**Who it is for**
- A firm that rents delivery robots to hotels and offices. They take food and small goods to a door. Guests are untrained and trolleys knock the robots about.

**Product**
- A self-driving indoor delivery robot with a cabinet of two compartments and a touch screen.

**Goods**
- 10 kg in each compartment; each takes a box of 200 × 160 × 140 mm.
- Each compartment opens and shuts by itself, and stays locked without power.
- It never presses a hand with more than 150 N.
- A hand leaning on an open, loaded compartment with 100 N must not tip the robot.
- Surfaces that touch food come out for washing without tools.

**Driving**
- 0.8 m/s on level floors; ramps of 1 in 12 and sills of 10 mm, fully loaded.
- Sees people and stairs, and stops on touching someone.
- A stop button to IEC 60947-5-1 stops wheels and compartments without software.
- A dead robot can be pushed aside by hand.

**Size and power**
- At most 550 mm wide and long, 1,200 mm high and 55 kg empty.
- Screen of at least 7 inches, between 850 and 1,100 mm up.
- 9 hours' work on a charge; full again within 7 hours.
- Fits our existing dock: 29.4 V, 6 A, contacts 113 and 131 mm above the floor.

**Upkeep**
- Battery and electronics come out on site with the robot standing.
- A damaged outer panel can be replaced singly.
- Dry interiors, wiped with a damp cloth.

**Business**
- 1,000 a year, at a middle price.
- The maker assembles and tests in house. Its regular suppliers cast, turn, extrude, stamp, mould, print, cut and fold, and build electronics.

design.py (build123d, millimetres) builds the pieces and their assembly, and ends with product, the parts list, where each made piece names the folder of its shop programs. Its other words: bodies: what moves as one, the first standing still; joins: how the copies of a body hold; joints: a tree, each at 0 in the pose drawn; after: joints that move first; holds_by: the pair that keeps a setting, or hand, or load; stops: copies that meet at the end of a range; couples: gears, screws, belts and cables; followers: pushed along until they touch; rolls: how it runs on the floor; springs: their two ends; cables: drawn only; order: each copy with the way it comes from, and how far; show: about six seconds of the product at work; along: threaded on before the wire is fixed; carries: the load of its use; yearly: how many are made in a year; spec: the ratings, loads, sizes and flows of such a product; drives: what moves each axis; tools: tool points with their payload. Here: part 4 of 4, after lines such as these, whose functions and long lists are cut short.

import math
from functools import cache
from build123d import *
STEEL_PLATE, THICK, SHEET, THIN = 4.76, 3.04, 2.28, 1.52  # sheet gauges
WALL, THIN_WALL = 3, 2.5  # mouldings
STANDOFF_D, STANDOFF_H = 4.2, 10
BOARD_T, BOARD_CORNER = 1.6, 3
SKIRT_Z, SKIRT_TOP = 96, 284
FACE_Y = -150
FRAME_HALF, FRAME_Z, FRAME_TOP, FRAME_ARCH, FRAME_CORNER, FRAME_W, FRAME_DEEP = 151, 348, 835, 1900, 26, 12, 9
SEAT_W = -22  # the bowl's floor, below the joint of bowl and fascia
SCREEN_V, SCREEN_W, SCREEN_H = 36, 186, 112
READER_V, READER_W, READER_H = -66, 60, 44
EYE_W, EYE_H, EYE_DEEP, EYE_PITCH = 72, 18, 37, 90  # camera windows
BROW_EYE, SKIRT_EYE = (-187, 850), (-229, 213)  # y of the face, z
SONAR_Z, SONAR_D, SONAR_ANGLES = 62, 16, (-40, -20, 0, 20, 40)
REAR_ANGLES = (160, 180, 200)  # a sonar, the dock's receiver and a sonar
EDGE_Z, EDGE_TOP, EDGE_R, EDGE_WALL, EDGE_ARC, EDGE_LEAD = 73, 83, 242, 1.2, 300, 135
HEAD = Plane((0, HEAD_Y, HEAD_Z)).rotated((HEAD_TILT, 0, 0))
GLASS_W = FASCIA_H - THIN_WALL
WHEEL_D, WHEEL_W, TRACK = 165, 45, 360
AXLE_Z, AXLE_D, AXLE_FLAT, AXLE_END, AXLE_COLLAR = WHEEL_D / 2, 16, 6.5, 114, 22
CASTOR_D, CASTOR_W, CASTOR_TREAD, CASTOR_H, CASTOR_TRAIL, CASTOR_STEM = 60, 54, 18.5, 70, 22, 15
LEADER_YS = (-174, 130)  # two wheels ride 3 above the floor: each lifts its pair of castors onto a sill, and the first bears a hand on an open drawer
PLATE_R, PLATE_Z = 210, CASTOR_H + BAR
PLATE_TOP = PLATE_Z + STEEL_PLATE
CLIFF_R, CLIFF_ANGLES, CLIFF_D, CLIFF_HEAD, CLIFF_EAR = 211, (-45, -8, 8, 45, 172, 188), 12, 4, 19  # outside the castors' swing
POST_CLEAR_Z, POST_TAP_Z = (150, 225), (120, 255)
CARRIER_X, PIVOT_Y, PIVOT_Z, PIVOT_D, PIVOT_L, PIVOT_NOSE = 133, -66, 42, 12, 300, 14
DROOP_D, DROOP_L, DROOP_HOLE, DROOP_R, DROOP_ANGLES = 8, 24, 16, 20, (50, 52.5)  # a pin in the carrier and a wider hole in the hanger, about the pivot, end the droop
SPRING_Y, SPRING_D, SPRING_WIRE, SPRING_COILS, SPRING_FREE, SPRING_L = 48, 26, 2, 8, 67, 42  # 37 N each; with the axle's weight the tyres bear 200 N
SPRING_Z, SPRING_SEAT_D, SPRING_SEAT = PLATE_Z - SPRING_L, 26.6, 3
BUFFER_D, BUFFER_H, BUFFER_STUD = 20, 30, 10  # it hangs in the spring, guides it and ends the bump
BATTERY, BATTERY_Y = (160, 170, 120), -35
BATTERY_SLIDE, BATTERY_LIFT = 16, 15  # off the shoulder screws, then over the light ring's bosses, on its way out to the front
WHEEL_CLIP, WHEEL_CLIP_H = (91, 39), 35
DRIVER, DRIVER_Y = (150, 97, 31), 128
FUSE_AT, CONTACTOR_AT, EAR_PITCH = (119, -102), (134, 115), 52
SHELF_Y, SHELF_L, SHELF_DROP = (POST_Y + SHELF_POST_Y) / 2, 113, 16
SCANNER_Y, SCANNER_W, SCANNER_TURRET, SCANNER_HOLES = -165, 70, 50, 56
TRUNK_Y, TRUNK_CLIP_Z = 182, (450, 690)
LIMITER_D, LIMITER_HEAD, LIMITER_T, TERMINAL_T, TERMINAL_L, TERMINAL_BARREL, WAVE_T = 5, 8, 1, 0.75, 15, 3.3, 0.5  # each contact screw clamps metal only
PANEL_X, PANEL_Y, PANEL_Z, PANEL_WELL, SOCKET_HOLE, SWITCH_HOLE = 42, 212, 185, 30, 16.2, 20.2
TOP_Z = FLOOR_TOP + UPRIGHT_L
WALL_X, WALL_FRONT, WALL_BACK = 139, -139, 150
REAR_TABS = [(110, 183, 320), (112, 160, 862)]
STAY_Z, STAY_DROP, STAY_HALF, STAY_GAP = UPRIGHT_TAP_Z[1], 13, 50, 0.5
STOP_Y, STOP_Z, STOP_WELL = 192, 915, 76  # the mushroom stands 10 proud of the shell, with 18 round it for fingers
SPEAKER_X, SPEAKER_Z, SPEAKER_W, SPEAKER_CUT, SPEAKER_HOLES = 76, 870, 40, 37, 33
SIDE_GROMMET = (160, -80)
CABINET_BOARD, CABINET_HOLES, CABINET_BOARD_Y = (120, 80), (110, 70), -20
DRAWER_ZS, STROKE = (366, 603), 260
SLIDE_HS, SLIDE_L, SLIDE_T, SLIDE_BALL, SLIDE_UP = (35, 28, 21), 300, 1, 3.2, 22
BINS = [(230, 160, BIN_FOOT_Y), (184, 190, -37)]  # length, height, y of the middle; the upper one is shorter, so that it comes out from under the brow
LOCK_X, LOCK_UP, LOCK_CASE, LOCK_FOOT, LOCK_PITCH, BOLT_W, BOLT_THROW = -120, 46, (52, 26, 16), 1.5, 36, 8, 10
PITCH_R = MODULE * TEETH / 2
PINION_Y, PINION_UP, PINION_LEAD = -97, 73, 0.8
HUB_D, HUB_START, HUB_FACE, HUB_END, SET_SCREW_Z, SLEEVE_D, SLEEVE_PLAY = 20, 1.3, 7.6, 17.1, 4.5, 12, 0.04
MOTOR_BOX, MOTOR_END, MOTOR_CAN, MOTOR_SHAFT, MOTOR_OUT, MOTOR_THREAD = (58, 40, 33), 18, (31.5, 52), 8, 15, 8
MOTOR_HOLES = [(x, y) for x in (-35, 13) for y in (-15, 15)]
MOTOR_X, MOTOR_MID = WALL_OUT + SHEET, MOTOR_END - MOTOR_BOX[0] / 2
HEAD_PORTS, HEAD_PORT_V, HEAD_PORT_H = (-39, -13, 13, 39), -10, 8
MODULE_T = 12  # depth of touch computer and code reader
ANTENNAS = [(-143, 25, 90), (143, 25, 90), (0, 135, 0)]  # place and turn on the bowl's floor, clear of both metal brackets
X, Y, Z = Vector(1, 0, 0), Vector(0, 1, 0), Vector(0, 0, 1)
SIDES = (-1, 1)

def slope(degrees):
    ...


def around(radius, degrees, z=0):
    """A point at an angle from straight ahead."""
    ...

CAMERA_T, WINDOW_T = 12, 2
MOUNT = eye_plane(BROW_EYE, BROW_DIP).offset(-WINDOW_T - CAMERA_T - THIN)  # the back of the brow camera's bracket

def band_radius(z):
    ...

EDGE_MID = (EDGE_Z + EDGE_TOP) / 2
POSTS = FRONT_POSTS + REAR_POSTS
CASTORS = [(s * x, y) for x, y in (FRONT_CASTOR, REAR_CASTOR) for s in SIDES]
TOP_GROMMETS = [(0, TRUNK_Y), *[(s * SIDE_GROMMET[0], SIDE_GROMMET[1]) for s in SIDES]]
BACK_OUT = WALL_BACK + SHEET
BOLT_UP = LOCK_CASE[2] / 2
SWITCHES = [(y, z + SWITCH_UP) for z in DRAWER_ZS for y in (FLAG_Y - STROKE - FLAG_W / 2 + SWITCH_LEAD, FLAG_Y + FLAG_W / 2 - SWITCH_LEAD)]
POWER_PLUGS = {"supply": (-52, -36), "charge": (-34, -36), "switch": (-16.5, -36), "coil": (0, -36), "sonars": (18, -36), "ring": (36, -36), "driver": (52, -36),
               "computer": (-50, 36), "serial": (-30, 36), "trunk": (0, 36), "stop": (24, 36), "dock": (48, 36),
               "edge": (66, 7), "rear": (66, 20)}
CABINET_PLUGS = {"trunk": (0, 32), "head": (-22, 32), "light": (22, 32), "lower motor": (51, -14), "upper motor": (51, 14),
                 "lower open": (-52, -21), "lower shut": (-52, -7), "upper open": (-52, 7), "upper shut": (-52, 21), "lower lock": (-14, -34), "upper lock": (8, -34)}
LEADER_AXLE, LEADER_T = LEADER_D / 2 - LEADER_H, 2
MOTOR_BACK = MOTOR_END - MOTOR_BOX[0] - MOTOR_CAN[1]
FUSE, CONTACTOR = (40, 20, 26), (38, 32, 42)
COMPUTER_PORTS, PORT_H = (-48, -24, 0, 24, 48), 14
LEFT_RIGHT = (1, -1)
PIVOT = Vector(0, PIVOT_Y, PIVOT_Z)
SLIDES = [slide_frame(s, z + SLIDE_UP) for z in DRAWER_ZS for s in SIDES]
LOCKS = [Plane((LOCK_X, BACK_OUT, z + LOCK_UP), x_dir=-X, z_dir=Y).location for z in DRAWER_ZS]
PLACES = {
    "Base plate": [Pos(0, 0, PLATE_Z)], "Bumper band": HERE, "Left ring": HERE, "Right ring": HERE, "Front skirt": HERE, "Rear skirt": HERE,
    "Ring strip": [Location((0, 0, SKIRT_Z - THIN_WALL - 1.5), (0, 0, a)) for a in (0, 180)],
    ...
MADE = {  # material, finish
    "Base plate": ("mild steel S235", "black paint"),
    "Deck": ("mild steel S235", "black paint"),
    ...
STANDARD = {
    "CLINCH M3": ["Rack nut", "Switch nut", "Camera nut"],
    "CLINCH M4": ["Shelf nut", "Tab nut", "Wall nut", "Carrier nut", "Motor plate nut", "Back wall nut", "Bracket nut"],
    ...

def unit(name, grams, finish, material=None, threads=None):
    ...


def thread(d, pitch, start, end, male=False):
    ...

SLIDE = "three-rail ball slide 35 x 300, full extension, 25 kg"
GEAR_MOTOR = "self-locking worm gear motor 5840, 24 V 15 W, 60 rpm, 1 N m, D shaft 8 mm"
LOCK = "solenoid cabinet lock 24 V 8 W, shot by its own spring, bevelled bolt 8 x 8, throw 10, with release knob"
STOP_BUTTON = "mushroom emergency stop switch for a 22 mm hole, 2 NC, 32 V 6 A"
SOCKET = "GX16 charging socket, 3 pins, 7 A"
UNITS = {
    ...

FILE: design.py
    "Charging socket": unit(SOCKET, 11, "nickel", "zinc alloy", [thread(16, 1, (0, 0, -9), (0, 0, 0), True)]),
    "Socket nut": unit(SOCKET, 2, "nickel", "zinc alloy", [thread(16, 1, (0, 0, 0), (0, 0, 3))]),
    "Power switch": unit("snap-in rocker power switch for a 20 mm hole, 32 V 10 A", 5, "black plastic"),
    "Cabinet rail": unit(SLIDE, 125, "zinc steel", "zinc steel"),
    "Middle rail": unit(SLIDE, 115, "zinc steel", "zinc steel"),
    "Drawer rail": unit(SLIDE, 75, "zinc steel", "zinc steel"),
    "Gear motor": unit(GEAR_MOTOR, 390, "zinc alloy", "zinc alloy", [thread(4, 0.7, (x, y, 0), (x, y, -MOTOR_THREAD)) for x, y in MOTOR_HOLES]),
    "Gear motor shaft": unit(GEAR_MOTOR, 19, "steel", "steel"),
    "End switch": unit("slotted optical end switch 5 V, slot 5.5 mm, with lead", 4, "black plastic"),
    "Drawer lock": unit(LOCK, 95, "zinc steel", "zinc steel"),
    "Lock bolt": unit(LOCK, 17, "steel", "steel"),
    "Stop body": unit(STOP_BUTTON, 14, "black plastic", "pa6", [thread(22, 1.5, (0, 0, -13), (0, 0, -0.5), True)]),
    "Stop head": unit(STOP_BUTTON, 14, "red plastic", "pa6"),
    "Stop nut": unit(STOP_BUTTON, 4, "grey plastic", "pa6", [thread(22, 1.5, (0, 0, 0), (0, 0, 6))]),
    "Stop contacts": unit(STOP_BUTTON, 28, "grey plastic", "pa6"),
    "Speaker": unit("square loudspeaker 40 mm, 4 ohm 3 W", 45, "black paint", "steel"),
    "Touch computer": unit("8.5 inch touch panel computer 12 V 8 W, with Wi-Fi, 4G, long-range radio and amplifier", 480, "#c9d3ee plastic"),
    "Code reader": unit("QR code reader module, USB 5 V 1 W", 35, "#8d90a0 plastic"),
    "Antenna": unit("self-adhesive film antenna 40 x 14, with coaxial lead", 1, "black plastic"),
    "Wheel clip": unit("push-in stand-off cable clip for 6 mm, 35 high", 1.5, "white plastic", "pa6"),
    "Trunk clip": unit("push-in stand-off cable clip for an 18 mm bundle, 30 high", 1.5, "white plastic", "pa6"),
    "Grommet": unit("rubber grommet for a 25 mm hole, 25 x 19, 3 mm panel", 3, "black rubber", "rubber"),
}


def each(name, share=0, of=1):
    """The copies of a piece, or one of so many equal shares of them."""
    count = len(PLACES[name]) // of
    return [f"{name}-{share * count + k + 1}" for k in range(count)]


def group_of(names, share=0, of=1):
    return [copy for name in names for copy in each(name, share, of)]


def axis_of(copy):
    name, _, number = copy.rpartition("-")
    return Plane(PLACES[name][int(number) - 1]).z_dir


def put(names, way, travel):
    return {"put": [names] if isinstance(names, str) else names, "from": [round(v, 4) for v in way], "travel": travel}


def drive(names, travel=30, back=1):
    """Steps that put these in along their own axes."""
    ways = {}
    for copy in names:
        ways.setdefault(tuple(round(v * back, 4) + 0 for v in axis_of(copy)), []).append(copy)
    return [put(alike, way, travel) for way, alike in ways.items()]


def aside(name, first, *steps):
    return {"group": name, "steps": [{"put": [first] if isinstance(first, str) else first}, *steps]}


def joined(names, host, how):
    return [[copy, host, how] for copy in names]


HANDS, LEVELS = ("left", "right"), ("lower", "upper")
CORNERS = ("front right", "front left", "rear right", "rear left")
CASTOR_PARTS = ["Castor stem", "Castor hood", "Castor wheels"]
SWING_AXLE = ["Wheel carrier", "Bush", "Droop pin", "Clamp dowel", "Axle clamp", "Clamp screw", "Hub stator", "Twist beam", "Beam screw"]
DRAWER = ["Drawer carrier", "Rack", "Rack nut", "Rack screw", "Front screw", "Drawer rail", "Carrier nut", "Drawer rail screw"]
CLUTCH = ["Slip hub", "Friction washer", "Pinion", "Disc spring", "Circlip"]
RAILS = [f"{name} {hand} rail" for name in LEVELS for hand in HANDS[::-1]]
BARS = each("Post") + each("Front post") + each("Upright")
FRONTS, BIN_COPIES = ("Lower front-1", "Upper front-1"), ("Bin-1", "Upper bin-1")
LEADERS = ("leading wheel", "tail wheel")
W = HEAD.z_dir

# Degrees that the swing axle turns until the pins meet the hangers, and until the springs' seats meet the buffers: the wheels drop 10.8 and rise 6.2
BUFFER_EDGE = Vector(0, SPRING_Y + BUFFER_D / 2, PLATE_Z - BUFFER_H) - PIVOT
DROOP = round(DROOP_ANGLES[1] - DROOP_ANGLES[0] - 2 * math.degrees(math.asin((DROOP_HOLE - DROOP_D) / 4 / DROOP_R)), 2)
BUMP = round(Y.get_angle(BUFFER_EDGE) - math.degrees(math.asin((SPRING_Z - PIVOT_Z) / BUFFER_EDGE.length)), 2)


def bar_steps(bars):
    """Each takes its pins, and goes down on them."""
    return [step for bar in bars for step in (aside(f"pinned {bar}", bar, put(each("Spring pin", BARS.index(bar), len(BARS)), -Z, 20)), put(f"@pinned {bar}", Z, 40))]


def carrier_steps(k):
    n, out = k + 1, X * LEFT_RIGHT[k]
    return [put(f"Pivot hanger-{n}", out, 60), put(f"Pivot circlip-{n}", out, 40),
            aside(f"{HANDS[k]} carrier", f"Wheel carrier-{n}", *drive(each("Bush", k, 2) + each("Droop pin", k, 2) + each("Clamp dowel", k, 2), 20)),
            put(f"@{HANDS[k]} carrier", out, 40), put(f"Pivot washer-{n}", out, 15), put(f"Pivot screw-{n}", out, 30)]


def wheel_steps(k):
    """The wheel is pushed home to its shoulder, and clamped."""
    return [put(group_of(["Hub stator", "Hub rotor", "Hub tyre"], k, 2), X * LEFT_RIGHT[k], 80), put(f"Axle clamp-{k + 1}", Z, 30), *drive(each("Clamp screw", k, 2), 40)]


def wall_steps(name, side, *more):
    slides = [k for k in range(len(SLIDES)) if SIDES[k % 2] == side]
    return [aside(name, f"{name.capitalize()}-1", *drive([c for k in slides for c in each("Wall nut", k, 4)], 10),
                  *[put(group_of(["Cabinet rail", "Middle rail"], k, 4), -X * side, 20) for k in slides], *drive([c for k in slides for c in each("Cabinet rail screw", k, 4)], 15), *more),
            put(f"@{name}", Z, 540)]


def drawer_steps(k):
    n = k + 1
    return [
        aside(f"{LEVELS[k]} drawer", f"Drawer carrier-{n}", *drive(group_of(["Carrier nut", "Rack nut"], k, 2), 10),
              *drive(each("Drawer rail", k, 2), 20, -1), *drive(each("Drawer rail screw", k, 2), 15), put(f"Rack-{n}", X, 15), *drive(each("Rack screw", k, 2), 15),
              put(FRONTS[k], -Y, 20), *drive(each("Front screw", k, 2), 15), put(BIN_COPIES[k], Z, 240)),
        put(f"@{LEVELS[k]} drawer", -Y, 330),
        aside(f"{LEVELS[k]} drive", f"Motor plate-{n}", put(group_of(["Gear motor", "Gear motor shaft"], k, 2), X, 25), *drive(each("Motor screw", k, 2), 15),
              aside(f"{LEVELS[k]} clutch", f"Slip hub-{n}", *[put(f"{name}-{n}", -X, 20) for name in CLUTCH[1:]]), put(f"@{LEVELS[k]} clutch", -X, 20), *drive(each("Set screw", k, 2))),
        {"put": [f"@{LEVELS[k]} drive"], "path": [[HUB_END - SHEET + 0.5, 0, 0], [0, -80, 0]]}, *drive(group_of(["Motor plate screw", "Stop screw"], k, 2), 44),
        put(group_of(["Drawer lock", "Lock bolt"], k, 2), X, 20), *drive(each("Lock screw", k, 2), 20)]


def shelf_steps(k, board):
    return [aside(f"{LEVELS[k]} shelf", f"Shelf-{k + 1}", *drive(each("Shelf nut", k, 2), 10), put(each("Standoff", k, 3), -Z, 15), put(board, Z, 15), *drive(each("Board screw", k, 3), 15)),
            put(f"@{LEVELS[k]} shelf", Y, 180), *drive(each("Shelf screw", k, 2), 120)]


ORDER = [
    {"put": ["Base plate-1"]},
    *bar_steps(BARS[:len(POSTS)]), *drive(each("Post screw")),
    put(each("Castor block"), -Z, 20), *drive(each("Castor block screw")), *[put(group_of(CASTOR_PARTS, k, 4), -Z, 25) for k in range(4)],
    *[put(group_of(["Leader fork", "Leader wheel"], k, 2), -Z, 20) for k in range(2)], *drive(each("Leader screw"), 90), put(each("Buffer"), -Z, 15),
    aside("swing axle", "Pivot shaft-1", *carrier_steps(0), *carrier_steps(1), put("Twist beam-1", -Z, 15), *drive(each("Beam screw")), put(each("Wheel spring"), Z, 40)),
    put("@swing axle", -Z, 80), *drive(each("Hanger screw")), *drive(each("Pivot set screw")),
    *wheel_steps(0), *wheel_steps(1), *drive(each("Wheel clip") + each("Cliff sensor") + each("Hook screw"), 20),
    *[step for k, hand in enumerate(HANDS) for step in (
        aside(f"{hand} ring", f"{hand.capitalize()} ring-1", put(f"Ring strip-{k + 1}", -Z, 40)), put(f"@{hand} ring", X * LEFT_RIGHT[k], 240))],
    aside("bumper", "Bumper band-1", put("Safety edge-1", -Z, 60), *drive(each("Sonar") + each("Dock receiver"), 20)), put("@bumper", -Z, 100), *drive(each("Rim screw"), 70),
    put(["Wheel driver-1", "Main fuse-1", "Contactor-1"], Z, 220), *drive(each("Unit screw"), 15),
    aside("deck", "Deck-1", *drive(each("Deck nut"), 10), put("Grommet-1", Z, 10), put("Scanner-1", -Z, 30), *drive(each("Scanner screw"), 15)),
    put("@deck", Z, 60), *drive(each("Deck screw")), put(each("Gap spacer"), Z, 20),
    aside("cabinet frame", "Floor-1", *drive(each("Tab nut", 0, 2), 10), put("Grommet-2", Z, 10), *bar_steps(each("Upright")), *drive(each("Upright screw", 0, 2)),
          put("Flank stay-1", X, 20), put("Flank stay-2", -X, 20), *drive(each("Stay screw")), put("Flank-1", X, 40), put("Flank-2", -X, 40), *drive(each("Flank screw"), 20)),
    put("@cabinet frame", Z, 40), *drive(each("Spacer screw")),
    *wall_steps("drive wall", 1, *drive(each("Motor plate nut"), 10)),
    *wall_steps("switch wall", -1, *drive(each("Switch nut"), 10), *drive(each("End switch"), 15), *drive(each("Switch screw"), 15)), *drive(each("Wall screw"), 20),
    put("Mid deck-1", -Y, 300), aside("back wall", "Back wall-1", *drive(each("Back wall nut"), 10)), put("@back wall", Y, 80), *drive(each("Flange screw"), 45), *drive(each("Trunk clip"), 15),
    aside("top deck", "Top deck-1", *drive(each("Tab nut", 1, 2), 10), put(each("Grommet")[2:], Z, 10), put(each("Standoff", 2, 3), -Z, 15),
          put("Cabinet board-1", Z, 15), *drive(each("Board screw", 2, 3), 15), *drive(each("Speaker"), 25), *drive(each("Speaker screw"), 15)),
    put("@top deck", Z, 30), *drive(each("Upright screw", 1, 2)),
    *drawer_steps(0), *drawer_steps(1),
    aside("front shell", "Front shell-1", put("Light frame-1", -Y, 90), put("Frame strip-1", Y, 160),
          aside("brow camera", "Camera bracket-1", *drive(each("Camera nut"), 10), *drive(["Depth camera-2"], 20), *drive(["Camera window-2"], 45), *drive(each("Brow camera screw"), 45)),
          put("@brow camera", -MOUNT.z_dir, 60), *drive(each("Camera bracket screw"), 20)),
    put("@front shell", -Y, 240), *drive(each("Front shell screw"), 20),
    aside("head", "Fascia-1", put(["Touch computer-1", "Code reader-1"], -W, 25), put("Screen bracket-1", -W, 15), *drive(each("Screen screw"), 15),
          aside("bowl", "Head bowl-1", *drive(each("Antenna"), 25)), put("@bowl", -W, 30), *drive(each("Fascia screw"), 25), put("Cap-1", -W, 40),
          aside("bracket", "Head bracket-1", *drive(each("Bracket nut"), 10)), put("@bracket", -Z, 90), *drive(each("Neck screw"), 20)),
    put("@head", Z, 140), *drive(each("Bracket screw"), 15),
    aside("rear shell", "Rear shell-1", put(["Stop body-1", "Stop head-1"], Y, 60), put("Stop nut-1", -Y, 20), put("Stop contacts-1", -Y, 20)),
    put("@rear shell", Y, 240), *drive(each("Rear shell screw"), 45),
    # Boards and battery go in last, and come out with only the skirts off
    *shelf_steps(0, "Power board-1"), *shelf_steps(1, "Computer-1"),
    aside("battery", "Battery cover-1", put("Battery pad-1", -Z, 130), put("Battery-1", -Z, 130)),
    {"put": ["@battery"], "path": [[0, -BATTERY_SLIDE, 0], [0, 0, BATTERY_LIFT], [0, -320, 0]]}, *drive(each("Cover screw"), 20),
    aside("front skirt", "Front skirt-1", put("Camera window-1", Y, 50), put("Depth camera-1", Y, 50), *drive(each("Camera screw"))),
    put("@front skirt", -Y, 240), *drive(each("Front skirt screw"), 45),
    aside("rear skirt", "Rear skirt-1",
          aside("contacts", "Contact block-1", *drive(each("Charging contact"), 10), *[step for name in ("Contact sleeve", "Ring terminal", "Wave washer", "Contact screw") for step in drive(each(name), 35)]),
          put("@contacts", -Y, 40), *drive(each("Contact block screw"), 20),
          put(["Charging socket-1", "Power switch-1"], Y, 40), put("Socket nut-1", -Y, 20)),
    put("@rear skirt", Y, 240), *drive(each("Rear skirt screw"), 45),
]


def cable(d, finish, *corners, start="frame"):
    """A cable along straight runs, bent round each corner at a little over three diameters."""
    points = [Vector(p) for p in corners]
    ways = [(b - a).normalized() for a, b in zip(points, points[1:])]
    through = [(points[0], ways[0])]
    for p, a, b in zip(points[1:], ways, ways[1:]):
        lead = 3.3 * d * slope(a.get_angle(b) / 2)
        through += [(p - a * lead, a), (p + b * lead, b)]
    through.append((points[-1], ways[-1]))
    return {"d": d, "finish": f"{finish} rubber", "through": [["frame" if k else start, [round(v, 2) for v in p], [round(v, 3) for v in way]] for k, (p, way) in enumerate(through)]}


PLUG_H = 8


def power_plug(name, z, aside=0):
    """From a socket of the power board up to z."""
    x, y = POWER_PLUGS[name]
    return [(x + aside, SHELF_Y + y, height) for height in (POST_CLEAR_Z[0] - SHELF_DROP + STANDOFF_H + BOARD_T + PLUG_H, z)]


def over_lane(name, z, aside=0):
    """From a front socket of the power board up to z, and forward off the shelf."""
    socket, above = power_plug(name, z, aside)
    return [socket, above, (above[0], LANE_Y, z)]


def cabinet_plug(name, z):
    """From z down into a socket of the cabinet board."""
    x, y = CABINET_PLUGS[name]
    return [(x, CABINET_BOARD_Y + y, height) for height in (z, TOP_Z + STANDOFF_H + BOARD_T + PLUG_H)]


def port(k, z, aside=0):
    """From z down into a socket of the computer."""
    return [(COMPUTER_PORTS[k] + aside, SHELF_Y + 34, height) for height in (z, POST_CLEAR_Z[1] - SHELF_DROP + STANDOFF_H + BOARD_T + PORT_H)]


def trunk(dx, dy, low, high):
    return [(dx, TRUNK_Y + dy, z) for z in (low, high)]


def in_head(u, v, w):
    return HEAD.from_local_coords((u, v, w))


def neck(k):
    """Up through cap and bowl into a socket of the touch computer."""
    return [in_head(HEAD_PORTS[k], SCREEN_V + HEAD_PORT_V, w) for w in (-70, MODULE_BACK - HEAD_PORT_H)]


def side_way(side, dx, dy, low, high):
    return [(side * SIDE_GROMMET[0] + dx, SIDE_GROMMET[1] + dy, z) for z in (low, high)]


MODULE_BACK = GLASS_W - MODULE_T
POLE = Vector(BATTERY[0] / 2 + 6, BATTERY_Y - 55, PLATE_TOP + 60)
FUSE_TOP, CONTACTOR_TOP = Vector(*FUSE_AT, PLATE_TOP + FUSE[2]), Vector(*CONTACTOR_AT, PLATE_TOP + CONTACTOR[2])
TERMINAL_Y, TERMINAL_Z, CLIP_Z = DRIVER_Y - 41, PLATE_TOP + DRIVER[2] + 3, PLATE_TOP + WHEEL_CLIP_H
LOCK_LEADS = [(lock * Pos(12 - LOCK_CASE[0], LOCK_CASE[1] / 2, BOLT_UP)).position for lock in LOCKS]
DOCK_LEADS = [(terminal * Pos(TERMINAL_L, 0, TERMINAL_BARREL / 2)).position for terminal in PLACES["Ring terminal"]]
TAGS = [Vector(MOTOR_X + MOTOR_BOX[2] / 2, PINION_Y, z + PINION_UP - MOTOR_BACK + 2.4) for z in DRAWER_ZS]

# Supply rails; the pack gives 21 to 29.4 V, which all that hangs on it bears
#   Wheels: battery, 40 A fuse, contactor, wheel driver; 36 A peak on 6 mm2.
#   Logic, 3 A: 10 A fuse, power board (5 A fuse), power switch; by the trunk to the cabinet board.
#   Drive, 0.8 A: from the logic rail through the stop button's first contact to the contactor's coil and, by the trunk's fifth core, both drawer bridges.
#          The button thus cuts all four drives with no controller in the way; its second contact tells the controller.
#          A pressed safety edge, or a plug in the charging socket (its third pin is bridged to minus), drops the contactor too, through the gate of the coil's switch.
#   12 V: made on each board; the power board's (3 A, of which 2.4 are used) for computer, scanner, cameras and light ring, the cabinet board's (1.5 A) for touch computer and light frame.
#          In the dock only the touch computer stays on, so that the waiting robot takes 0.5 A.
#   5 V, 1 A, and 3.3 V: made on each board, for the small sensors, end switches and controllers. Cameras and code reader take 5 V from USB.
#   Charge, 29.4 V: dock contacts (6 A, three diodes and a bleeder) or socket (4 A, two diodes) on the power board, back through the supply lead and the 10 A fuse.
# Loads
#   Hub wheels, with Hall sensors and encoders: wheel driver, one 6 mm cable each; the driver is on the power board's CAN bus.
#          They brake and hold electrically. When the contactor drops, the driver's relays fall back and put resistors across the windings.
#   Drawer motors (0.6 A, limited to 0.65 A, pulsed to 24 V): a DRV8870 each on the cabinet board, whose shunts tell the controller of a hand in the way, so that it reverses;
#          the four end switches go to its inputs.
#   Drawer locks (0.33 A, one at a time): on the logic rail, with a switch each on the cabinet board, which is on while that drawer's bridge is told to open.
#   Sonars, cliff sensors and dock receiver (one bus), safety edge and light ring: power board. Light frame: cabinet board.
#   Speakers, antennas, code reader: touch computer. Cameras, scanner, fan: computer.
# Leads to the skirts and the rear shell lie in loops, so that these come 150 away before they are unplugged.
# Leads of several cores are drawn as one cable, and their plugs are left out
LANE_Y, RIM_WAY = 57, 218  # behind the battery, ahead of the shelves; between base plate and light ring. No lead crosses the battery's way out
SONAR_TOP = SONAR_Z + 9


def cliff_lead(angle):
    """From the side of a cliff sensor's head down to the nearest sensor in the band."""
    to = min(SONAR_ANGLES + REAR_ANGLES, key=lambda other: abs(angle - other))
    side, head = math.copysign(1, angle - to), around(CLIFF_R, angle, PLATE_TOP + CLIFF_HEAD / 2)
    above, end = (around(RIM_WAY - 2, to + 0.3 * side, z) for z in (head.Z, SONAR_TOP))
    return cable(2, "grey", head + (above - head).normalized() * (CLIFF_D / 2 + 2), above, end)


CABLES = [
    cable(5, "red", POLE - Y * 8, (FUSE_AT[0] - 14, POLE.Y - 8, POLE.Z), (FUSE_AT[0] - 14, POLE.Y - 8, FUSE_TOP.Z)),
    cable(5, "red", FUSE_TOP + X * 14, FUSE_TOP + (14, 0, 46), CONTACTOR_TOP + (8, 0, 30), CONTACTOR_TOP + X * 8),
    cable(5, "red", CONTACTOR_TOP - X * 8, CONTACTOR_TOP + (-8, 0, 30), (CONTACTOR_AT[0] - 8, LANE_Y, 166), (9, LANE_Y, 129), (9, TERMINAL_Y, TERMINAL_Z)),
    cable(5, "black", POLE + Y * 8, POLE + (20, 8, 0), (102, LANE_Y, 148), (21, LANE_Y, TERMINAL_Z), (21, TERMINAL_Y, TERMINAL_Z)),
    *[cable(6, "black", (s * AXLE_END, 0, AXLE_Z), (x := s * WHEEL_CLIP[0], 0, AXLE_Z), (x, -14, CLIP_Z), (x, 62, CLIP_Z), (s * 45, 62, TERMINAL_Z), (s * 45, TERMINAL_Y, TERMINAL_Z), start="swing axle")
      for s in LEFT_RIGHT],
    cable(3, "red", *over_lane("supply", 202, -2), (94, LANE_Y, 202), (FUSE_AT[0] + 4, FUSE_AT[1], 202), FUSE_TOP + X * 4),
    cable(3, "black", *over_lane("supply", 197, 2), (98, LANE_Y, 197), (98, POLE.Y, 197), POLE + X * 12, POLE),
    cable(3, "grey", *over_lane("coil", 192), (CONTACTOR_AT[0], LANE_Y, 192), (CONTACTOR_AT[0], CONTACTOR_AT[1] + 12, 192), CONTACTOR_TOP + Y * 12),
    cable(3, "grey", *over_lane("driver", 176), (-15, LANE_Y, 176), (-15, LANE_Y, TERMINAL_Z), (-15, TERMINAL_Y, TERMINAL_Z)),
    cable(3, "grey", *over_lane("sonars", 186), (-100, LANE_Y, 186), (-100, -120, 186), *[around(RIM_WAY, SONAR_ANGLES[0] - 0.8, z) for z in (110, SONAR_TOP + 0.5)]),
    cable(3, "grey", *power_plug("rear", 176), *[around(RIM_WAY, REAR_ANGLES[0] - 0.8, z) for z in (176, SONAR_TOP + 0.5)]),
    *[cable(3, "grey", around(RIM_WAY + 3, a + 0.8, SONAR_TOP), around(RIM_WAY + 3, a + 0.8, 86), around(RIM_WAY + 5, (a + b) / 2, 86), around(RIM_WAY + 3, b - 0.8, 86), around(RIM_WAY + 3, b - 0.8, SONAR_TOP))
      for row in (SONAR_ANGLES, REAR_ANGLES) for a, b in zip(row, row[1:])],
    *[cliff_lead(a) for a in CLIFF_ANGLES],
    cable(2.5, "grey", *power_plug("edge", 168), around(RIM_WAY, EDGE_LEAD, 168), around(RIM_WAY, EDGE_LEAD, EDGE_MID), around(band_radius(EDGE_MID), EDGE_LEAD, EDGE_MID)),
    cable(2, "white", *power_plug("ring", 184), (84, 184, 184), around(RIM_WAY, 156, 130), around(RIM_WAY, 156, 80), around(224, 151, 80), around(224, 151, SKIRT_Z - THIN_WALL - 1.5)),
    cable(1.2, "white", *[(x, 225, SKIRT_Z - THIN_WALL - 2.1) for x in (-8, 8)]),  # from one half of the light ring to the other
    cable(4, "black", *power_plug("switch", 192), (-80, 112, 192), (-80, 148, 192), (PANEL_X, 165, PANEL_Z), (PANEL_X, PANEL_Y + WALL - 24, PANEL_Z)),
    cable(4, "black", *power_plug("charge", 199), (80, 108, 199), (80, 144, 199), (-PANEL_X, 168, PANEL_Z), (-PANEL_X, PANEL_Y + WALL - 13, PANEL_Z)),
    *[cable(2.5, colour, *power_plug("dock", 171, 2 * s), (60, y := 187 + 3 * s, 171), (60, y, 149), (-50, y, 149), (-50, y, end.Z), (-12, y, end.Z), (-12, end.Y, end.Z), end)
      for s, colour, end in zip(SIDES, ("black", "red"), DOCK_LEADS)],
    cable(4, "black", *power_plug("computer", 172), (-62, 186, 172), (-62, 186, 254), *port(0, 254)),
    cable(3, "grey", *power_plug("serial", 170), (-24, 184, 170), (-24, 184, 252), *port(1, 252)),
    cable(4, "black", (20, SCANNER_Y + SCANNER_W / 2, 262), (20, -90, 262), *port(4, 262)),
    cable(4, "black", (0, SKIRT_EYE[0] + EYE_DEEP + WINDOW_T + CAMERA_T, SKIRT_EYE[1]), (0, -160, SKIRT_EYE[1]), (-92, -140, 232), (-92, 20, 232), (-132, 20, 240), (-132, -80, 250), (-96, -80, 257), (-96, 0, 257),
          *port(3, 257, 4)),
    cable(6, "black", *power_plug("trunk", 170), *trunk(-4, 4, 200, 858), *cabinet_plug("trunk", 878)),
    cable(4, "yellow", *power_plug("stop", 172), *trunk(4, 4, 204, 864), (5, 130, 874), (-45, 60, 900), (-45, 25, 910), (5, 25, STOP_Z), (5, STOP_Y - 47, STOP_Z)),
    cable(4.5, "blue", *port(2, 244)[::-1], *trunk(-4, -4, 266, 851), (-14, 90, 880), *neck(1)),
    cable(4, "black", *port(3, 244, -4)[::-1], *trunk(4, -4, 266, 851), (14, 90, 886), (10, -66, 886), *[MOUNT.from_local_coords((0, 0, w)) for w in (-20, THIN)]),
    cable(3, "black", *cabinet_plug("head", 880)[::-1], *neck(2)),
    *[cable(2.5, "grey", (s * SPEAKER_X, REAR_TABS[1][1] - 18, SPEAKER_Z), (s * SPEAKER_X, 120, SPEAKER_Z), *neck(k)) for s, k in zip(SIDES, (0, -1))],
    cable(2.5, "black", *[in_head(u, v, GLASS_W - MODULE_T / 2) for u, v in ((READER_W / 2 + 5, READER_V + 16), (70, READER_V + 16), (70, SCREEN_V - SCREEN_H / 2 - 5))]),
    *[cable(1.2, "black", in_head(u, v, SEAT_W + THIN_WALL + 0.5), in_head(u, v, -13), in_head(u * 0.3, SCREEN_V + 18, -13), in_head(u * 0.3, SCREEN_V + 18, MODULE_BACK))
      for u, v, _ in ANTENNAS],
    cable(4, "black", TAGS[0], TAGS[0] + Z * 20, (165, -66, 600), (165, -66, 780), *side_way(1, 2, 4, 808, 868), (100, -72, 868), *cabinet_plug("lower motor", 868)),
    cable(4, "black", TAGS[1], TAGS[1] + Z * 14, *side_way(1, 0, -4, 808, 874), (90, -76, 874), *cabinet_plug("upper motor", 874)),
    *[cable(2.5, "grey", (-WALL_X, y, z), (-152 - 5 * (k < 2), y, z), *([(-166, 122, max(z + 25, STAY_Z + 25)), (-168 + 3 * (k < 2), -56, 770)] if k % 2 else []), *side_way(-1, 4 - 8 * (k < 2), 8 * (k % 2) - 4, 800, 862 + 3 * k),
            (-95, -76, 862 + 3 * k), *cabinet_plug(f"{LEVELS[k // 2]} {('open', 'shut')[k % 2]}", 862 + 3 * k)) for k, (y, z) in enumerate(SWITCHES)],
    *[cable(2, "grey", lead, lead + Z * 45, *trunk(dx, dy, lead.Z + 65, 843), (x, 100, 843), (x, 30, 866), *cabinet_plug(f"{name} lock", 866))
      for name, lead, dx, dy, x in zip(LEVELS, LOCK_LEADS, (-7.5, 0), (0, -7.5), (-36, -10))],
    cable(2, "white", (60, FACE_Y + WALL + 1.5, FRAME_TOP - 8), (60, -124, FRAME_TOP - 8), (60, -124, 866), *cabinet_plug("light", 866)),
]


product = {
    "name": "Indoor delivery robot",
    "yearly": 1000,
    "pieces": {
        **{name: {"folder": name.lower().replace(" ", "_"), "material": material, "finish": finish} for name, (material, finish) in MADE.items()},
        **UNITS,
        **{name: {"bought": size} for size, names in STANDARD.items() for name in names},
    },
    "bodies": {
        "frame": ["Base plate-1"],
        "swing axle": group_of(SWING_AXLE),
        **{f"{hand} wheel": group_of(["Hub rotor", "Hub tyre"], k, 2) for k, hand in enumerate(HANDS)},
        **{f"{corner} swivel": each("Castor hood", k, 4) for k, corner in enumerate(CORNERS)},
        **{f"{corner} castor": each("Castor wheels", k, 4) for k, corner in enumerate(CORNERS)},
        **{name: each("Leader wheel", k, 2) for k, name in enumerate(LEADERS)},
        **{f"{name} drawer": [FRONTS[k], BIN_COPIES[k], *group_of(DRAWER, k, 2)] for k, name in enumerate(LEVELS)},
        **{f"{name} bolt": each("Lock bolt", k, 2) for k, name in enumerate(LEVELS)},
        **{f"{name} pinion": group_of(["Gear motor shaft", "Set screw", *CLUTCH], k, 2) for k, name in enumerate(LEVELS)},
        **{name: each("Middle rail", k, 4) for k, name in enumerate(RAILS)},
    },
    # The metric screws of the running gear, the castors' stems, the buffers' studs and the set screws carry a patch of thread lock, which is not listed
    "joins": [
        *[join for k in range(2) for join in (
            *joined(group_of(["Bush", "Droop pin", "Clamp dowel"], k, 2), f"Wheel carrier-{k + 1}", "press"),
            *joined(each("Shelf nut", k, 2) + each("Standoff", k, 3), f"Shelf-{k + 1}", "press"),
            *joined(group_of(["Carrier nut", "Rack nut"], k, 2), f"Drawer carrier-{k + 1}", "press"),
            [f"Circlip-{k + 1}", f"Slip hub-{k + 1}", "snap"],
            [BIN_COPIES[k], f"Drawer carrier-{k + 1}", "rests"])],
        *joined(each("Pivot circlip"), "Pivot shaft-1", "snap"),
        *[join for k, bar in enumerate(BARS) for join in joined(each("Spring pin", k, len(BARS)), bar, "press")],
        *[join for k in range(4) for join in joined(each("Wall nut", k, 4), ("Switch wall-1", "Drive wall-1")[k % 2], "press")],
        *joined(each("Deck nut"), "Deck-1", "press"),
        *joined(each("Tab nut", 0, 2), "Floor-1", "press"),
        *joined(each("Tab nut", 1, 2) + each("Standoff", 2, 3), "Top deck-1", "press"),
        *[[grommet, host, "snap"] for grommet, host in zip(each("Grommet"), ["Deck-1", "Floor-1", *["Top deck-1"] * len(TOP_GROMMETS)])],
        *joined(each("Wheel clip") + each("Cliff sensor"), "Base plate-1", "snap"),
        *joined(each("Trunk clip"), "Back wall-1", "snap"),
        *joined(each("Back wall nut"), "Back wall-1", "press"),
        *joined(each("Camera nut"), "Camera bracket-1", "press"),
        *joined(each("Switch nut"), "Switch wall-1", "press"),
        ["Battery pad-1", "Battery cover-1", "glue"],
        *joined(each("Motor plate nut"), "Drive wall-1", "press"),
        *joined(each("Bracket nut"), "Head bracket-1", "press"),
        *joined(each("Sonar") + each("Dock receiver"), "Bumper band-1", "snap"),
        ["Safety edge-1", "Bumper band-1", "glue"],
        *joined(each("Antenna"), "Head bowl-1", "glue"),
        *joined(["Light frame-1", "Frame strip-1"], "Front shell-1", "glue"),
        *joined(["Touch computer-1", "Code reader-1"], "Fascia-1", "glue"),  # a tape gasket round each window
        *[[f"Ring strip-{k + 1}", f"{hand.capitalize()} ring-1", "glue"] for k, hand in enumerate(HANDS)],
        ["Power switch-1", "Rear skirt-1", "snap"],
    ],

    "joints": [
        # The floor, against which the springs press its wheels, sets the axle's angle. Its beam lets one wheel stand about 4 above the other, and is taken as stiff
        {"name": "swing axle", "type": "hinge", "on": "frame", "moves": "swing axle", "at": list(PIVOT), "axis": [1, 0, 0], "range": [DROOP, BUMP], "holds_by": "load"},
        *[{"name": f"{hand} wheel", "type": "hinge", "on": "swing axle", "moves": f"{hand} wheel", "at": [s * TRACK / 2, 0, AXLE_Z], "axis": [1, 0, 0]} for hand, s in zip(HANDS, LEFT_RIGHT)],
        *[joint for corner, (x, y) in zip(CORNERS, CASTORS) for joint in (
            {"name": f"{corner} swivel", "type": "hinge", "on": "frame", "moves": f"{corner} swivel", "at": [x, y, CASTOR_H], "axis": [0, 0, 1]},
            {"name": f"{corner} castor", "type": "hinge", "on": f"{corner} swivel", "moves": f"{corner} castor", "at": [x, y + CASTOR_TRAIL, CASTOR_D / 2], "axis": [1, 0, 0]})],
        *[{"name": name, "type": "hinge", "on": "frame", "moves": name, "at": [0, y, PLATE_Z + LEADER_AXLE], "axis": [1, 0, 0]} for name, y in zip(LEADERS, LEADER_YS)],
        *[joint for name, z in zip(LEVELS, DRAWER_ZS) for joint in (
            {"name": f"{name} bolt", "type": "slide", "on": "frame", "moves": f"{name} bolt", "at": [LOCK_X, BACK_OUT + BOLT_UP, z + LOCK_UP], "axis": [1, 0, 0], "range": [0, BOLT_THROW]},
            {"name": f"{name} drawer", "type": "slide", "on": "frame", "moves": f"{name} drawer", "at": [0, WALL_FRONT, z + SLIDE_UP], "axis": [0, -1, 0], "range": [0, STROKE],
             "after": {f"{name} bolt": BOLT_THROW}},
            {"name": f"{name} pinion", "type": "hinge", "on": "frame", "moves": f"{name} pinion", "at": [MOTOR_X, PINION_Y, z + PINION_UP], "axis": [-1, 0, 0]})],
        *[{"name": name, "type": "slide", "on": "frame", "moves": name, "at": list(slide.position), "axis": [0, -1, 0], "range": [0, SLIDE_L / 2]} for name, slide in zip(RAILS, SLIDES)],
    ],
    "springs": [{"copy": f"Wheel spring-{k + 1}", "from": ["swing axle", [s * CARRIER_X, SPRING_Y, SPRING_Z]], "to": ["frame", [s * CARRIER_X, SPRING_Y, PLATE_Z]]} for k, s in enumerate(LEFT_RIGHT)],
    "stops": [*[{"joint": "swing axle", "at": at, "between": [f"{name}-{k + 1}" for name in pair]} for k in range(2) for at, pair in ((DROOP, ("Droop pin", "Pivot hanger")), (BUMP, ("Wheel carrier", "Buffer")))],
              *[{"joint": f"{name} drawer", "at": STROKE, "between": [f"Rack-{k + 1}", f"Stop screw-{k + 1}"]} for k, name in enumerate(LEVELS)]],
    "followers": [{"joint": name, "between": [f"Middle rail-{k + 1}", f"Drawer rail-{k + 1}"], "toward": 1} for k, name in enumerate(RAILS)],
    "couples": [{"follows": f"{name} pinion", "drive": f"{name} drawer", "ratio": math.degrees(1 / PITCH_R), "between": [f"Pinion-{k + 1}", f"Rack-{k + 1}"]} for k, name in enumerate(LEVELS)],
    "drives": [
        # It travels at 0.8 m/s and backs at 0.2, but both ways at 0.06 within 0.3 m of an obstacle; it speeds up at 0.5 m/s2.
        # Unpowered, the windings brake it by 150 N for each m/s: it stops in 0.25 m empty and 0.35 m full, and a hand can still wheel it away
        *[{"joint": f"{hand} wheel", "by": [f"Hub stator-{k + 1}", f"Hub rotor-{k + 1}"], "rated": 8, "peak": 15, "speed": 1200, "brake": False} for k, hand in enumerate(HANDS)],
        *[{"joint": f"{name} bolt", "by": [f"Drawer lock-{k + 1}", f"Lock bolt-{k + 1}"], "rated": 4, "peak": 4, "speed": 100, "brake": False} for k, name in enumerate(LEVELS)],
        # 1 N m at 48 rpm on a pitch radius of 15. The bridge's current limit keeps a pinch under 70 N; the worm holds an open drawer without a brake, and the clutch lets a hand move it
        *[{"joint": f"{name} drawer", "by": [f"Gear motor-{k + 1}", f"Gear motor shaft-{k + 1}"], "rated": 63, "peak": 67, "speed": 75, "brake": False} for k, name in enumerate(LEVELS)],
    ],
    "tools": [{"on": copy, "at": [0, y, z + height / 2], "payload_kg": 10} for copy, z, (_, height, y) in zip(BIN_COPIES, DRAWER_ZS, BINS)],
    "carries": [{"on": [copy], "newtons": 100} for copy in BIN_COPIES],
    "rolls": {"along": [0, -1, 0], "wheels": [*[[f"{hand} wheel", f"Hub tyre-{k + 1}"] for k, hand in enumerate(HANDS)],
                                             *[[f"{corner} castor", *each("Castor wheels", k, 4)] for k, corner in enumerate(CORNERS)]]},
    "cables": CABLES,
    "order": ORDER,
    "show": [
        {"move": {"roll": 450}, "seconds": 1.3},
        *[step for name in LEVELS for step in (
            {"light": True, "move": {f"{name} bolt": BOLT_THROW}, "seconds": 0.1},
            {"move": {f"{name} drawer": STROKE}, "seconds": 1.1},
            {"move": {f"{name} drawer": 0}, "seconds": 1.1},
            {"move": {f"{name} bolt": 0}, "seconds": 0.1})],
        {"move": {"roll": 0}, "seconds": 1.3},
    ],
    "spec": {"grams": 48000, "size": [484, 474, 1070], "volts": 24, "watts": 60, "run_hours": 9},
}
